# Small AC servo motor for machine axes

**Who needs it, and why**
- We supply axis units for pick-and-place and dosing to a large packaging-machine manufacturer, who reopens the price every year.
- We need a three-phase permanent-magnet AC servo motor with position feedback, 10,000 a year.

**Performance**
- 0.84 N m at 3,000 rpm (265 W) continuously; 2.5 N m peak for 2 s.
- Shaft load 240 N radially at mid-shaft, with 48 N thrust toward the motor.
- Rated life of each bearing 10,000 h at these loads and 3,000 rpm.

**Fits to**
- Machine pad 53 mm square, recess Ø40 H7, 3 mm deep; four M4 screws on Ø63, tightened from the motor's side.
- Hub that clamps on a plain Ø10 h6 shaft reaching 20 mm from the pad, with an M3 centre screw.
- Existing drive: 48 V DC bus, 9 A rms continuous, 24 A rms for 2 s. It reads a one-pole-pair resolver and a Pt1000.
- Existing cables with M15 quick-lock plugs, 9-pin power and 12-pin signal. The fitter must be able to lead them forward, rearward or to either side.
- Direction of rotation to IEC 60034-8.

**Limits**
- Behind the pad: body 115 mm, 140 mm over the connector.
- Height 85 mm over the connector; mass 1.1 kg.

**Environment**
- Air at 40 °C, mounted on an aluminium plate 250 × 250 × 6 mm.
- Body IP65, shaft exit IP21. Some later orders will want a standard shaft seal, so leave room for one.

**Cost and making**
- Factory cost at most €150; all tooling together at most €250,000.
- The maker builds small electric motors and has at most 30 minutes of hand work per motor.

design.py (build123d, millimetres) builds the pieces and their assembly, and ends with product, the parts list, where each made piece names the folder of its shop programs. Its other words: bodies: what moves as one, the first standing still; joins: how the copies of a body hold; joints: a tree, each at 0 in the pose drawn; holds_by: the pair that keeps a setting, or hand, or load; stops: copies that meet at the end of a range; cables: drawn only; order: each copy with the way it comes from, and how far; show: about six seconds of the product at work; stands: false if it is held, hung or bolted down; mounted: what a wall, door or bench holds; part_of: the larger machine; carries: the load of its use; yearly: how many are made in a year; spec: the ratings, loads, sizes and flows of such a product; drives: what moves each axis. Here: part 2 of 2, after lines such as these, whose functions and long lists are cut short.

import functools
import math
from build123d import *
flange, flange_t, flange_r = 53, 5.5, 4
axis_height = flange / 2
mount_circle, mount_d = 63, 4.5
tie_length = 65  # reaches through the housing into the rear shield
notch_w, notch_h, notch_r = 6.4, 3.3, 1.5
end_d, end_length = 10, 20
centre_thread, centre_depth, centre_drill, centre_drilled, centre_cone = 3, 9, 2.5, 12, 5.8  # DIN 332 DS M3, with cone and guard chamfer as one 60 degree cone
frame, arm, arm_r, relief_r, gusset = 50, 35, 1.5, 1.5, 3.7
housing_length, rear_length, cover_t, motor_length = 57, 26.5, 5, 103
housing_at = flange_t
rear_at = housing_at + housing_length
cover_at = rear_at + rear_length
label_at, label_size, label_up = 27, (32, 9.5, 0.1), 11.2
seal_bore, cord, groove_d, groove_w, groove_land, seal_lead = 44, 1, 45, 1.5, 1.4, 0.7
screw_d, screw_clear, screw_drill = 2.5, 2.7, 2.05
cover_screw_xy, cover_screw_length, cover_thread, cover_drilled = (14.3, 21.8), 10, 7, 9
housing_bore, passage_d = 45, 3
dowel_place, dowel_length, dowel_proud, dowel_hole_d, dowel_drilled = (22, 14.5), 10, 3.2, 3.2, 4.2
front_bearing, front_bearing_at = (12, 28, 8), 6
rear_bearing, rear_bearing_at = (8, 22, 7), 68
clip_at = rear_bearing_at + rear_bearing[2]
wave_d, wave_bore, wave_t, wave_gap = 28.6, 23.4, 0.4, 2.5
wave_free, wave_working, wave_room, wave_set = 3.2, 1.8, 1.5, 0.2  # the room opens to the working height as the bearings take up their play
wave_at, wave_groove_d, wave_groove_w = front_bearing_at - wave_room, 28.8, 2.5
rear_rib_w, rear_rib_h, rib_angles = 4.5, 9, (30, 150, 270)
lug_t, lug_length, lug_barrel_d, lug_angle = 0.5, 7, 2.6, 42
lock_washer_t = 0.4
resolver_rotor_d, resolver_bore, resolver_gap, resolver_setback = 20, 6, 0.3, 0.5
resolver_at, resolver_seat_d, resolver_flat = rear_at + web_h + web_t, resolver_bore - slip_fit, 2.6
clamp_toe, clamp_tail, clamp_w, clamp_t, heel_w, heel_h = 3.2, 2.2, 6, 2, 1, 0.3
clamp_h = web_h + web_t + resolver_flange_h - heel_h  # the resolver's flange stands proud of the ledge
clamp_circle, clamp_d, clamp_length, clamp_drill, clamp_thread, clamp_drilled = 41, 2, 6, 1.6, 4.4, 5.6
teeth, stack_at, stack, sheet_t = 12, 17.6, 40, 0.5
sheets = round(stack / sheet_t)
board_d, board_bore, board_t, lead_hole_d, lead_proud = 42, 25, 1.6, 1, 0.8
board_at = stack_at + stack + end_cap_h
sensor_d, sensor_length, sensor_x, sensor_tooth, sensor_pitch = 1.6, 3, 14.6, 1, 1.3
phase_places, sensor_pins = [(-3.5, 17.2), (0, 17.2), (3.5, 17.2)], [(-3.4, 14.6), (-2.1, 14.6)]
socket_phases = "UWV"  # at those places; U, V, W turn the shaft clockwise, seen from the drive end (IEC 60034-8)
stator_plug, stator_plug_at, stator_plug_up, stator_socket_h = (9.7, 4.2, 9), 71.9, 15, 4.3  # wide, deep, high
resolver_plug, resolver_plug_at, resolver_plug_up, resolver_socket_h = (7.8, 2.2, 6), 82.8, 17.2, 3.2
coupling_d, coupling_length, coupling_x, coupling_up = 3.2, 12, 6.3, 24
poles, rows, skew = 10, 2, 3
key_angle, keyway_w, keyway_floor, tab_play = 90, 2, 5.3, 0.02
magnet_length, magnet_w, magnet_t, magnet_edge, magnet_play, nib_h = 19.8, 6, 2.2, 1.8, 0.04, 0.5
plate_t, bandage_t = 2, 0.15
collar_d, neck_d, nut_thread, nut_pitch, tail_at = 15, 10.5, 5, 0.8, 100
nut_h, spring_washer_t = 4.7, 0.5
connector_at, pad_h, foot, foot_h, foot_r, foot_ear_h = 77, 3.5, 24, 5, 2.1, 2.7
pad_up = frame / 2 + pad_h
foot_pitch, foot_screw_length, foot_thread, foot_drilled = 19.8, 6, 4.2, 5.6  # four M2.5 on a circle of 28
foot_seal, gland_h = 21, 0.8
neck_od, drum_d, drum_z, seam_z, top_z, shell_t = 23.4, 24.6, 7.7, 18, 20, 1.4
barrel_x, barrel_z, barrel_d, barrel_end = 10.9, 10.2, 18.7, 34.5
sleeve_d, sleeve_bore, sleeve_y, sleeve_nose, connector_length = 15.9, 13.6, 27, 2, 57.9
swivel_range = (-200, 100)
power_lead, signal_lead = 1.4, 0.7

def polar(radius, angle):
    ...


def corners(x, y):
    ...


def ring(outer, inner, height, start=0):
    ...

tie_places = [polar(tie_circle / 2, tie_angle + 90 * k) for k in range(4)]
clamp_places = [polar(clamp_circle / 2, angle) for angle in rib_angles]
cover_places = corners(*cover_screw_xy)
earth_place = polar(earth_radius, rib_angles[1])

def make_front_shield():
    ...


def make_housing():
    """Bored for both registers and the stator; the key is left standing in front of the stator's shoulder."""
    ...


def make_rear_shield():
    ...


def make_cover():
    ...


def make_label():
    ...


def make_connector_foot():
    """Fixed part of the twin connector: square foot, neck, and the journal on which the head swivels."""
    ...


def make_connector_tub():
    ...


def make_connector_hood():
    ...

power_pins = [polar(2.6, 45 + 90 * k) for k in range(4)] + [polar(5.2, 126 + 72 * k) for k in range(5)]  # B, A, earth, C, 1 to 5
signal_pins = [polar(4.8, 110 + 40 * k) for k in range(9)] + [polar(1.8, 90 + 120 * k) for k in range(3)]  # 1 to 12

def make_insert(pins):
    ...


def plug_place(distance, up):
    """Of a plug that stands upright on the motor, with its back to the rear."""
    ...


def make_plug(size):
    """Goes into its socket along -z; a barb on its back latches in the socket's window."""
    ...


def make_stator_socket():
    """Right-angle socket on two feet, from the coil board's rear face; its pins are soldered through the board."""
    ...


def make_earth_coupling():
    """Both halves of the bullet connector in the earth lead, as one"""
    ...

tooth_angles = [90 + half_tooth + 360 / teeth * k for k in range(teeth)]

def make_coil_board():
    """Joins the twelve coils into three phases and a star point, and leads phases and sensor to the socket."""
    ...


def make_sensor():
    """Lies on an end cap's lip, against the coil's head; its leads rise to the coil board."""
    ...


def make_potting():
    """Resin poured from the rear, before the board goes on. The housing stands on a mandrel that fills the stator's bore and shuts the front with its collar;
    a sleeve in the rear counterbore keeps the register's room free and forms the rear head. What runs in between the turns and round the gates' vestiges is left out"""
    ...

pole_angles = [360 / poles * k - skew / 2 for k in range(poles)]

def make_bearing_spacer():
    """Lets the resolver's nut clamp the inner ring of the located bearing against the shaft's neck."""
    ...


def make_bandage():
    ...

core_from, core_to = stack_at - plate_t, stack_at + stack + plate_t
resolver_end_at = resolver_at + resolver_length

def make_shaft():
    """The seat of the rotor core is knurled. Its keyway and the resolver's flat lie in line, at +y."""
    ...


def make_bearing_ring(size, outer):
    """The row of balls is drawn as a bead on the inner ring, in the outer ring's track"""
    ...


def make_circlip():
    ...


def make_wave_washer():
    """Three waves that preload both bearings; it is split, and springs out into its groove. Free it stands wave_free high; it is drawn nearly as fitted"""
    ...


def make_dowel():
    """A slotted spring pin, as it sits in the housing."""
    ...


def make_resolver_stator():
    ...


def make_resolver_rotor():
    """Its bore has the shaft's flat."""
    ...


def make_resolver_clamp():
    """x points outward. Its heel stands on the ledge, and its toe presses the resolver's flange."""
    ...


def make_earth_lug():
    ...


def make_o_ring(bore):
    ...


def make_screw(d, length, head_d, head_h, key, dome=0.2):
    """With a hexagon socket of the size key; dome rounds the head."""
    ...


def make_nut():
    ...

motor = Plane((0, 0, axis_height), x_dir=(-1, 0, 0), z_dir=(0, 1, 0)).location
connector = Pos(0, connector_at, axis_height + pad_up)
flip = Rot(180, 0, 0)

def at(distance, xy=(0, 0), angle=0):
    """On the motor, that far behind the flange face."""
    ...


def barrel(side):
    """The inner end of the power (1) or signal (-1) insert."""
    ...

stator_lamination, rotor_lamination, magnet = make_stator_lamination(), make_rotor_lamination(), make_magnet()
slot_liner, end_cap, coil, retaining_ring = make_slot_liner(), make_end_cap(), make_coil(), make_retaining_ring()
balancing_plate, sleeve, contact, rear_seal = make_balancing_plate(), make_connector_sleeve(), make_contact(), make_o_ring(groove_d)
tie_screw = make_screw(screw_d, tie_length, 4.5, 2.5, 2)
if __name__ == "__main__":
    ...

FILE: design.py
    cover_screw = make_screw(screw_d, cover_screw_length, 4.7, 1.4, 1.5, 1.2)
    foot_screw, dowel = make_screw(screw_d, foot_screw_length, 4.7, 1.4, 1.5, 1.2), make_dowel()
    earth_screw = make_screw(screw_d, 5, 4.5, 2.5, 2)
    clamp_screw, resolver_clamp = make_screw(clamp_d, clamp_length, 3.8, 2, 1.5), make_resolver_clamp()
    stack_end, seal_off = stack_at + stack, groove_land + groove_w / 2
    assembly = Compound(children=[
        at(0) * make_front_shield(),  # Front shield-1
        at(housing_at) * make_housing(),  # Housing-1
        at(rear_at) * make_rear_shield(),  # Rear shield-1
        at(cover_at) * make_cover(),  # Cover-1
        Plane((frame / 2, label_at, axis_height + label_up), x_dir=(0, 1, 0), z_dir=(1, 0, 0)).location * make_label(),  # Label-1
        *[at(notch_h, xy) * flip * tie_screw for xy in tie_places],  # Tie screw
        *[at(cover_at + cover_t, xy) * cover_screw for xy in cover_places],  # Cover screw
        *[at(start, dowel_place) * dowel for start in (housing_at - dowel_proud, rear_at + dowel_proud - dowel_length)],  # Spring pin
        at(housing_at + seal_off) * make_o_ring(groove_d),  # Front seal-1
        *[at(joint - seal_off) * rear_seal for joint in (rear_at, cover_at)],  # Rear seal
        *[at(stack_at + sheet_t * k, angle=a) * stator_lamination for a in tooth_angles for k in range(sheets)],  # Stator lamination
        *[place * slot_liner for a in tooth_angles for place in (at(stack_at, angle=a), at(stack_end, angle=a) * flip)],  # Slot liner
        *[place * end_cap for a in tooth_angles for place in (at(stack_at, angle=a) * flip, at(stack_end, angle=a))],  # End cap
        *[at(stack_at, angle=a) * coil for a in tooth_angles],  # Coil
        *[place * retaining_ring for place in (at(stack_at, angle=180) * flip, at(stack_end))],  # Retaining ring
        at(board_at) * make_coil_board(),  # Coil board-1
        at(board_at + board_t) * make_stator_socket(),  # Stator socket-1
        at(stack_end, angle=tooth_angles[sensor_tooth]) * make_sensor(),  # Temperature sensor-1
        at(stack_at) * make_potting(),  # Potting-1
        at(0) * make_shaft(),  # Shaft-1
        *[at(stack_at + sheet_t * k, angle=key_angle) * (Pos(0, 0, sheet_t) * flip if k >= sheets // rows else Pos()) * rotor_lamination for k in range(sheets)],  # Rotor lamination
        *[at(stack_at + stack / rows * (row + 0.5), angle=key_angle + skew * row + angle) * magnet for row in range(rows) for angle in pole_angles],  # Magnet
        *[at(face) * balancing_plate for face in (core_from, stack_end)],  # Balancing plate
        at(core_from) * make_bandage(),  # Bandage-1
        at(front_bearing_at) * make_bearing_ring(front_bearing, False),  # Front bearing inner ring-1
        at(front_bearing_at) * make_bearing_ring(front_bearing, True),  # Front bearing outer ring-1
        at(clip_at) * make_circlip(),  # Circlip-1
        at(rear_bearing_at) * make_bearing_ring(rear_bearing, False),  # Rear bearing inner ring-1
        at(rear_bearing_at) * make_bearing_ring(rear_bearing, True),  # Rear bearing outer ring-1
        at(clip_at) * make_bearing_spacer(),  # Bearing spacer-1
        at(wave_at - wave_set / 2) * make_wave_washer(),  # Wave washer-1
        at(resolver_at) * make_resolver_stator(),  # Resolver stator-1
        at(resolver_at + resolver_setback) * make_resolver_rotor(),  # Resolver rotor-1
        at(resolver_end_at) * ring(10, 5.3, spring_washer_t),  # Spring washer-1
        at(resolver_end_at + spring_washer_t) * make_nut(),  # Resolver nut-1
        *[at(rear_at + clamp_h, xy, angle) * resolver_clamp for xy, angle in zip(clamp_places, rib_angles)],  # Resolver clamp
        *[at(rear_at + clamp_h + heel_h + clamp_t, xy) * clamp_screw for xy in clamp_places],  # Clamp screw
        at(rear_at + rear_rib_h, earth_place, lug_angle) * flip * make_earth_lug(),  # Earth lug-1
        at(rear_at + rear_rib_h - lug_t, earth_place) * flip * ring(5.5, screw_clear, lock_washer_t),  # Lock washer-1
        at(rear_at + rear_rib_h - lug_t - lock_washer_t, earth_place) * flip * earth_screw,  # Earth screw-1
        motor * plug_place(stator_plug_at, stator_plug_up) * make_plug(stator_plug),  # Stator plug-1
        motor * plug_place(resolver_plug_at, resolver_plug_up) * make_plug(resolver_plug),  # Resolver plug-1
        Pos(coupling_x, connector_at, axis_height + coupling_up) * make_earth_coupling(),  # Earth coupling-1
        connector * Pos(0, 0, gland_h / 2) * make_o_ring(foot_seal),  # Foot seal-1
        connector * make_connector_foot(),  # Connector foot-1
        *[connector * Pos(x, y, foot_ear_h) * foot_screw for x, y in corners(foot_pitch / 2, foot_pitch / 2)],  # Foot screw
        connector * make_connector_tub(),  # Connector tub-1
        connector * make_connector_hood(),  # Connector hood-1
        *[barrel(side) * sleeve for side in (1, -1)],  # Connector sleeve
        barrel(1) * make_insert(power_pins),  # Power insert-1
        barrel(-1) * make_insert(signal_pins),  # Signal insert-1
        *[barrel(side) * Pos(*xy) * contact for side, pins in ((1, power_pins), (-1, signal_pins)) for xy in pins],  # Contact
    ])


def copies(name, count, first=1):
    return [f"{name}-{first + k}" for k in range(count)]


black, steel_screw = "#222326 paint", "zinc steel"
twin_connector = "twin swivel connector M15, 9 + 12 pins, 14 A continuous, IP65, with four captive M2.5 button heads"
resolver = "resolver size 15, one pole pair, 7 V 10 kHz, with flatted bore and 6-pole socket"
board_connector = "3 + 2 poles, 15 A continuous, 30 A peak, 150 C"

pieces = {
    "Front shield": {"folder": "front_shield", "material": "aluminium A380", "finish": "aluminium"},
    "Housing": {"folder": "housing", "material": "aluminium 6063-T6", "finish": black},
    "Rear shield": {"folder": "rear_shield", "material": "aluminium A380", "finish": black},
    "Cover": {"folder": "cover", "material": "aluminium A380", "finish": black},
    "Shaft": {"folder": "shaft", "material": "steel C45", "finish": "steel",
              "threads": [{"male": True, "d": nut_thread, "pitch": nut_pitch, "from": [0, 0, resolver_end_at], "to": [0, 0, tail_at]},
                          {"male": False, "d": centre_thread, "pitch": 0.5, "from": [0, 0, -end_length], "to": [0, 0, centre_depth - end_length]}]},
    "Stator lamination": {"folder": "stator_lamination", "material": "electrical steel M400-50A"},
    "Slot liner": {"folder": "slot_liner", "material": "aramid paper", "finish": "#efe8d2 plastic"},
    "End cap": {"folder": "end_cap", "material": "PPS-GF40", "finish": "#e6dcc0 plastic"},
    "Coil": {"folder": "coil", "material": "copper", "finish": "copper", "flexible": True},
    "Retaining ring": {"folder": "retaining_ring", "material": "PBT-GF30 V0", "finish": "#e6dcc0 plastic"},
    "Coil board": {"folder": "coil_board", "material": "FR4"},
    "Rotor lamination": {"folder": "rotor_lamination", "material": "electrical steel M400-50A"},
    "Balancing plate": {"folder": "balancing_plate", "material": "brass C360"},
    "Bearing spacer": {"folder": "bearing_spacer", "material": "free-cutting steel 11SMnPb30", "finish": "steel"},
    "Magnet": {"bought": f"NdFeB loaf magnet N48SH {magnet_length} x {magnet_w} x {magnet_t}", "finish": "nickel", "material": "NdFeB", "grams": 1.85},
    "Bandage": {"bought": f"glass banding tape {bandage_t}, resin-impregnated, class F", "finish": "#d9cf9a plastic", "material": "glass fibre tape", "grams": 1},
    "Potting": {"bought": "epoxy potting resin, class F", "finish": "#b9843c plastic", "material": "epoxy resin", "grams": 11},
    "Temperature sensor": {"bought": "temperature sensor Pt1000, 1.6 mm bead with two leads", "finish": "white plastic", "grams": 0.03},
    "Label": {"bought": "self-adhesive polyester rating label 32 x 9.5", "finish": "#2b2a26 plastic", "material": "PET", "grams": 0.05},
    "Front bearing inner ring": {"bought": "BEARING 6001"},
    "Front bearing outer ring": {"bought": "BEARING 6001"},
    "Rear bearing inner ring": {"bought": "BEARING 608"},
    "Rear bearing outer ring": {"bought": "BEARING 608"},
    "Circlip": {"bought": "circlip DIN 472 22 x 1", "finish": "blackened steel", "material": "spring steel", "grams": 1.1, "flexible": True},
    "Wave washer": {"bought": f"split wave spring washer for bearing 6001, {wave_d} x {wave_bore} x {wave_t}, free height {wave_free}, 60 N at {wave_working}",
                    "finish": "blackened steel", "material": "spring steel", "grams": 0.65, "flexible": True},
    "Spring pin": {"bought": f"spring pin ISO 8752 {passage_d} x {dowel_length}", "finish": "blackened steel", "material": "spring steel", "grams": 0.3},
    "Resolver stator": {"bought": resolver, "finish": "steel", "grams": 52},
    "Resolver rotor": {"bought": resolver, "finish": "steel", "grams": 25},
    "Spring washer": {"bought": "DIN137 M5"},
    "Resolver nut": {"bought": "ISO4032 M5"},
    "Resolver clamp": {"bought": "servo mount clamp for M2", "finish": steel_screw, "material": "steel", "grams": 0.4},
    "Clamp screw": {"bought": f"ISO4762 M2x{clamp_length}"},
    "Tie screw": {"bought": f"motor tie screw M2.5 x {tie_length}, socket head, 10.9", "finish": steel_screw, "material": "bolt steel 23MnB4", "grams": 2.7,
                  "threads": [{"male": True, "d": screw_d, "pitch": 0.45, "from": [0, 0, 17 - tie_length], "to": [0, 0, -tie_length]}]},
    "Cover screw": {"bought": f"ISO7380 M2.5x{cover_screw_length}", "finish": "blackened steel"},
    "Foot screw": {"bought": twin_connector, "finish": "blackened steel", "material": "bolt steel 23MnB4", "grams": 0.3,
                   "threads": [{"male": True, "d": screw_d, "pitch": 0.45, "from": [0, 0, -foot_ear_h], "to": [0, 0, -foot_screw_length]}]},
    "Earth screw": {"bought": "ISO4762 M2.5x5", "finish": steel_screw},
    "Lock washer": {"bought": "serrated lock washer DIN 6798 A 2.7", "finish": steel_screw, "material": "spring steel", "grams": 0.05},
    "Earth lug": {"bought": "crimp ring terminal M2.5, 0.75 mm2", "finish": "tin", "material": "copper", "grams": 0.3},
    "Earth coupling": {"bought": "insulated bullet connector 2 mm, pin and socket, 0.75 mm2", "finish": "#3c9a3c plastic", "material": "PA6", "grams": 0.5},
    "Stator socket": {"bought": f"right-angle board socket, {board_connector}", "finish": "black plastic", "material": "PPS-GF40", "grams": 1},
    "Stator plug": {"bought": f"latching crimp plug, {board_connector}", "finish": "#e6dcc0 plastic", "material": "PA6", "grams": 0.8},
    "Resolver plug": {"bought": "latching crimp plug, 6 poles, 1 A, 150 C", "finish": "#e6dcc0 plastic", "material": "PA6", "grams": 0.2},
    "Front seal": {"bought": f"ORING {seal_bore}x{cord}", "material": "rubber FKM"},
    "Rear seal": {"bought": f"ORING {seal_bore}x{cord}", "material": "rubber FKM"},
    "Foot seal": {"bought": f"ORING {foot_seal}x{cord}", "material": "rubber FKM"},
    "Connector foot": {"bought": twin_connector, "finish": black, "material": "zinc", "grams": 14},
    "Connector tub": {"bought": twin_connector, "finish": "#26282c paint", "material": "zinc", "grams": 16},
    "Connector hood": {"bought": twin_connector, "finish": "#26282c paint", "material": "zinc", "grams": 25},
    "Connector sleeve": {"bought": twin_connector, "finish": "#77797b paint", "material": "zinc", "grams": 6},
    "Power insert": {"bought": twin_connector, "finish": "#e0701e plastic", "material": "PBT-GF30 V0", "grams": 2},
    "Signal insert": {"bought": twin_connector, "finish": "#2f8a4c plastic", "material": "PBT-GF30 V0", "grams": 2},
    "Contact": {"bought": twin_connector, "finish": "gold", "material": "brass C360", "grams": 0.1},
}

stator_sheets = [copies("Stator lamination", sheets, tooth * sheets + 1) for tooth in range(teeth)]
rotor_sheets = [copies("Rotor lamination", sheets // rows, row * sheets // rows + 1) for row in range(rows)]
magnets = [copies("Magnet", poles, row * poles + 1) for row in range(rows)]
liners, caps = ([copies(name, 2, 2 * tooth + 1) for tooth in range(teeth)] for name in ("Slot liner", "End cap"))
coils = copies("Coil", teeth)
head = ["Connector tub-1", "Connector hood-1", *copies("Connector sleeve", 2), "Power insert-1", "Signal insert-1", *copies("Contact", len(power_pins + signal_pins))]
rotor = ["Shaft-1", *sum(rotor_sheets + magnets, []), *copies("Balancing plate", 2), "Bandage-1", "Front bearing inner ring-1", "Rear bearing inner ring-1",
         "Bearing spacer-1", "Resolver rotor-1", "Spring washer-1", "Resolver nut-1"]

# Where a join names one sheet, it holds along the whole pack; thread locker on every screw and on the nut is not listed
joins = [[a, b, "glue"] for pack in stator_sheets + rotor_sheets for a, b in zip(pack, pack[1:])]  # bonding varnish
for pack, liner_pair, cap_pair, winding in zip(stator_sheets, liners, caps, coils):
    joins += [[cap_pair[0], pack[0], "press"], [cap_pair[1], pack[-1], "press"], ["Retaining ring-1", pack[0], "press"], ["Retaining ring-2", pack[-1], "press"],
              [winding, "Coil board-1", "solder"]]
    joins += [[piece, "Potting-1", "glue"] for piece in (pack[0], winding, *liner_pair, *cap_pair)]
# Each magnet is glued on the forty sheets of its pack, between two nibs; only its bond with the bandage is listed
for pack, row in zip(rotor_sheets, magnets):
    joins += [[sheet, "Shaft-1", "press"] for sheet in pack] + [[piece, "Bandage-1", "glue"] for piece in row]
for plate, retainer in zip(copies("Balancing plate", 2), copies("Retaining ring", 2)):
    joins += [[plate, "Shaft-1", "press"], ["Bandage-1", plate, "glue"], [retainer, "Potting-1", "glue"]]
joins += [["Potting-1", "Housing-1", "glue"], ["Temperature sensor-1", "Potting-1", "glue"], ["Label-1", "Housing-1", "glue"],
          ["Front bearing inner ring-1", "Shaft-1", "press"], ["Rear bearing inner ring-1", "Shaft-1", "press"], ["Circlip-1", "Rear shield-1", "snap"],
          ["Wave washer-1", "Front shield-1", "snap"], ["Stator socket-1", "Coil board-1", "solder"], ["Temperature sensor-1", "Coil board-1", "solder"],
          ["Stator plug-1", "Stator socket-1", "snap"], ["Resolver plug-1", "Resolver stator-1", "snap"], *[[pin, "Housing-1", "press"] for pin in copies("Spring pin", 2)]]
for sleeve, insert, contacts in zip(copies("Connector sleeve", 2), ("Power insert-1", "Signal insert-1"), (copies("Contact", len(power_pins)), copies("Contact", len(signal_pins), len(power_pins) + 1))):
    joins += [[sleeve, "Connector hood-1", "press"], [insert, sleeve, "press"]] + [[contact, insert, "press"] for contact in contacts]

FRONT, REAR, ABOVE = [0, -1, 0], [0, 1, 0], [0, 0, 1]


def put(names, way=None, travel=0, **how):
    return {"put": [names] if isinstance(names, str) else names, **({"from": way, "travel": travel} if way else {}), **how}


def stacked(pack):
    return [put(pack[0])] + [put(sheet, REAR, 2) for sheet in pack[1:]]


def world_way(angle):
    """The direction that has this angle about the motor's axis."""
    x, z = polar(1, angle)
    return [-x, 0, z]


order = [{"group": f"tooth {k + 1}", "steps": stacked(stator_sheets[k]) + [put(liners[k], REAR, stack + 5), put(caps[k][0], FRONT, 8), put(caps[k][1], REAR, 8), put(coils[k], in_place="wound")]}
         for k in range(teeth)]
order += [{"group": f"rotor pack {row + 1}", "steps": stacked(rotor_sheets[row])} for row in range(rows)]
order += [
    {"group": "stator", "steps": [put("@tooth 1")] + [put(f"@tooth {k + 1}", REAR, 60) for k in range(1, teeth)] + [
        put("Retaining ring-1", FRONT, 10), put("Retaining ring-2", REAR, 12), put("Temperature sensor-1", REAR, 12)]},
    {"group": "board", "steps": [put("Coil board-1"), put("Stator socket-1", REAR, 5)]},
    {"group": "housed stator", "steps": [put("Housing-1"), put("@stator", REAR, 60), put("Potting-1", in_place="poured"), put("@board", REAR, 10),
                                         put("Spring pin-1", FRONT, 12), put("Spring pin-2", REAR, 12)]},
    # The front bearing is pressed on by its inner ring, with the shaft's tail on the anvil; the outer rings of both bearings slide in the shields
    {"group": "rotor", "steps": [
        put("Shaft-1"), put("Balancing plate-1", REAR, 90), put("@rotor pack 1", REAR, 90), put("@rotor pack 2", REAR, 70), put("Balancing plate-2", REAR, 50),
        *[put(piece, world_way(key_angle + skew * row + angle), 8) for row in range(rows) for angle, piece in zip(pole_angles, magnets[row])],
        put("Bandage-1", in_place="wound"), put(["Front bearing inner ring-1", "Front bearing outer ring-1"], FRONT, 40)]},
    {"group": "front end", "steps": [put("Front shield-1"), put("Wave washer-1", REAR, 12), put("Front seal-1", REAR, 12)]},
    # The earth lead is led out through the opening while the rear shield is loose
    {"group": "rear end", "steps": [put("Rear shield-1"), put("Rear seal-1", FRONT, 5), put("Earth lug-1", FRONT, 15), put("Lock washer-1", FRONT, 15), put("Earth screw-1", FRONT, 20)]},
    {"group": "cover", "steps": [put("Cover-1"), put("Rear seal-2", FRONT, 5)]},
    # The motor is built upright round its rotor, which is held by its core while the front end slides on. Then the shaft's drive end
    # stands on an anvil, in a collet that keeps the rotor centred against the magnets' pull, and sprung pins carry the flange
    put("@rotor"), put("@front end", FRONT, 40), put("@housed stator", REAR, 100), put("@rear end", REAR, 45), put(copies("Tie screw", 4), FRONT, 75),
    # The rear bearing is pressed on by its inner ring: the force runs down the shaft into the anvil, and through no balls
    put(["Rear bearing inner ring-1", "Rear bearing outer ring-1"], REAR, 35), put("Circlip-1", REAR, 28), put("Bearing spacer-1", REAR, 28),
    # The nut is tightened against the same collet
    put(["Resolver stator-1", "Resolver rotor-1"], REAR, 25), put("Spring washer-1", REAR, 8), put("Resolver nut-1", REAR, 8), put(copies("Resolver clamp", 3), REAR, 20),
    # Keyway, flat, key and pins bring the resolver near its zero; a south pole lies over the keyway. The shaft is then driven,
    # and the resolver's stator turned until its zero meets that of the voltage between U and V, and clamped
    put(copies("Clamp screw", 3), REAR, 25), put("@cover", REAR, 18), put(copies("Cover screw", 4), REAR, 22),
    # The connector is wired aside and held next to the pad while its three plugs go in
    put("Foot seal-1", ABOVE, 5), put(["Stator plug-1", "Resolver plug-1", "Earth coupling-1"], ABOVE, 20),
    # It comes whole, with its screws captive under the drum, where they can lift clear of the pad. A straight 1.5 mm key passes the drum by 0.8;
    # it reaches the two rear screws with the head swivelled half a turn
    put(["Connector foot-1", *copies("Foot screw", 4), *head], ABOVE, 10), put("Label-1", [1, 0, 0], 5),
]


def world(xy, distance):
    return [-xy[0], distance, axis_height + xy[1]]


def lead(d, colour, start, riser, side, pin):
    """From its start (points and ways), up through the connector's foot at riser (x, y), and through the head to the contact at pin."""
    top = axis_height + pad_up
    bend = [side * 6.5 - pin[0] / 2, connector_at + 11.5, top + 13.8 + pin[1] * 0.4]
    contact = [side * barrel_x - pin[0], connector_at + sleeve_y, top + barrel_z + pin[1]]
    return {"d": d, "finish": f"{colour} plastic", "through": [
        *[["frame", point, way] for point, way in start], ["frame", [riser[0], connector_at + riser[1], top + foot_h], ABOVE],
        ["head", bend, [side * 0.4, 1, 0]], ["head", contact, REAR]]}


def plug_lead(d, colour, plug, x, off, side, pin):
    """From the top of a plug (size, distance, up), at x and that far behind its middle."""
    size, distance, up = plug
    y = distance + off
    return lead(d, colour, [([x, y, axis_height + up + size[2]], ABOVE)], (0.7 * x, 0.7 * (y - connector_at)), side, pin)


def earth_lead():
    x, y = polar(lug_length, lug_angle)
    crimp = world((earth_place[0] + x, earth_place[1] + y), rear_at + rear_rib_h - lug_barrel_d / 2)
    start = [(crimp, world_way(lug_angle)), ([coupling_x + 0.7, connector_at - 3.5, axis_height + 18], [-0.1, 0.8, 1]), ([coupling_x, connector_at, axis_height + coupling_up], ABOVE)]
    return lead(power_lead, "green", start, (coupling_x, 0), 1, power_pins[2])


# Supply and wiring; the drive, with its fuse, current limit and safe torque off, stands outside.
#   Power insert: pins A, B, C carry the phases U, V, W from a 48 V DC bus, in 0.75 mm2 ETFE leads to the stator plug; the coil board joins four coils
#     a phase in series, and the phases in a star. The earth pin goes through its coupling to the ring terminal in the rear shield.
#   Current: 7.8 A rated, 9 A at stall. The drive allows the peak of 24 A for 2 s and keeps the rms value to 9 A, under the pins' 14 A.
#   Signal insert: pins 1, 2 cosine, 3, 4 sine, 5, 6 excitation (7 V, 10 kHz, 50 mA) go to the resolver plug; pins 9, 10 through the stator plug to the Pt1000 (1 mA).
#   This version has no brake; its pins 3 and 4 in the power insert stay free.
#   Each lead is cut 40 mm longer than drawn, for plugging in, and lies in one loose turn in the foot, where it twists with the swivel
to_stator, to_resolver = (stator_plug, stator_plug_at, stator_plug_up), (resolver_plug, resolver_plug_at, resolver_plug_up)
cables = [plug_lead(power_lead, colour, to_stator, -phase_places[socket_phases.index(phase)][0], -0.5, 1, power_pins[pin])
          for phase, colour, pin in (("U", "black", 1), ("V", "brown", 0), ("W", "grey", 3))]
cables += [earth_lead()]
cables += [plug_lead(signal_lead, colour, to_resolver, 1.2 * (2.5 - k), 0, -1, signal_pins[k]) for k, colour in enumerate(("red", "black", "yellow", "blue", "white", "orange"))]
cables += [plug_lead(signal_lead, colour, to_stator, -1.2 * (k + 1), 1.3, -1, signal_pins[8 + k]) for k, colour in enumerate(("red", "white"))]

product = {
    "name": "AC servo motor, 50 mm frame",
    "yearly": 10000,
    "pieces": pieces,
    "bodies": {"frame": ["Front shield-1"], "rotor": rotor, "head": head},
    "joins": joins,
    "joints": [
        {"name": "shaft", "type": "hinge", "on": "frame", "moves": "rotor", "at": [0, front_bearing_at + front_bearing[2] / 2, axis_height], "axis": FRONT},
        {"name": "swivel", "type": "hinge", "on": "frame", "moves": "head", "at": [0, connector_at, axis_height + pad_up + drum_z], "axis": ABOVE,
         "range": list(swivel_range), "holds_by": ["Connector foot-1", "Connector tub-1"]}],
    "stops": [{"joint": "swivel", "at": end, "between": ["Connector foot-1", "Connector tub-1"]} for end in swivel_range],
    # The winding has 7.4 V per 1,000 rpm and 0.38 ohm between two phases. With the magnets at 110 C, 7.8 A give 0.87 N m, of which iron and bearings take 0.03,
    # and 24 A give the peak. The rating holds on an aluminium plate 250 x 250 x 6 in air of 40 C, where 49 W in the copper bring the winding to about 130 C.
    "drives": [{"joint": "shaft", "by": ["Coil-1", "Magnet-1"], "rated": 0.84, "peak": 2.5, "speed": 3000 * 6}],
    "cables": cables,
    "order": order,
    "stands": False,
    "mounted": ["Front shield-1"],
    "part_of": "machine axis",
    "carries": [{"on": ["Shaft-1"], "newtons": 240}],
    "show": [{"move": {"swivel": 90}, "seconds": 1}, {"move": {"swivel": 0}, "seconds": 1}, {"move": {"shaft": 90}, "seconds": 0.6}, {"move": {"shaft": -90}, "seconds": 0.8},
             {"move": {"shaft": 1080}, "seconds": 2.6, "steady": True}],
    "spec": {"grams": 900, "volts": 48, "watts": 265, "size": [None, flange, None],
             "ip": 21,  # at the shaft exit; the body is IP65
             "mates": [["Front shield-1", f"PCD {mount_circle}"], ["Shaft-1", "M3"]],
             "loads": [{"joint": "shaft", "newton_metres": 2.5}, {"on": "Shaft-1", "newtons": 48, "way": REAR}]},
}
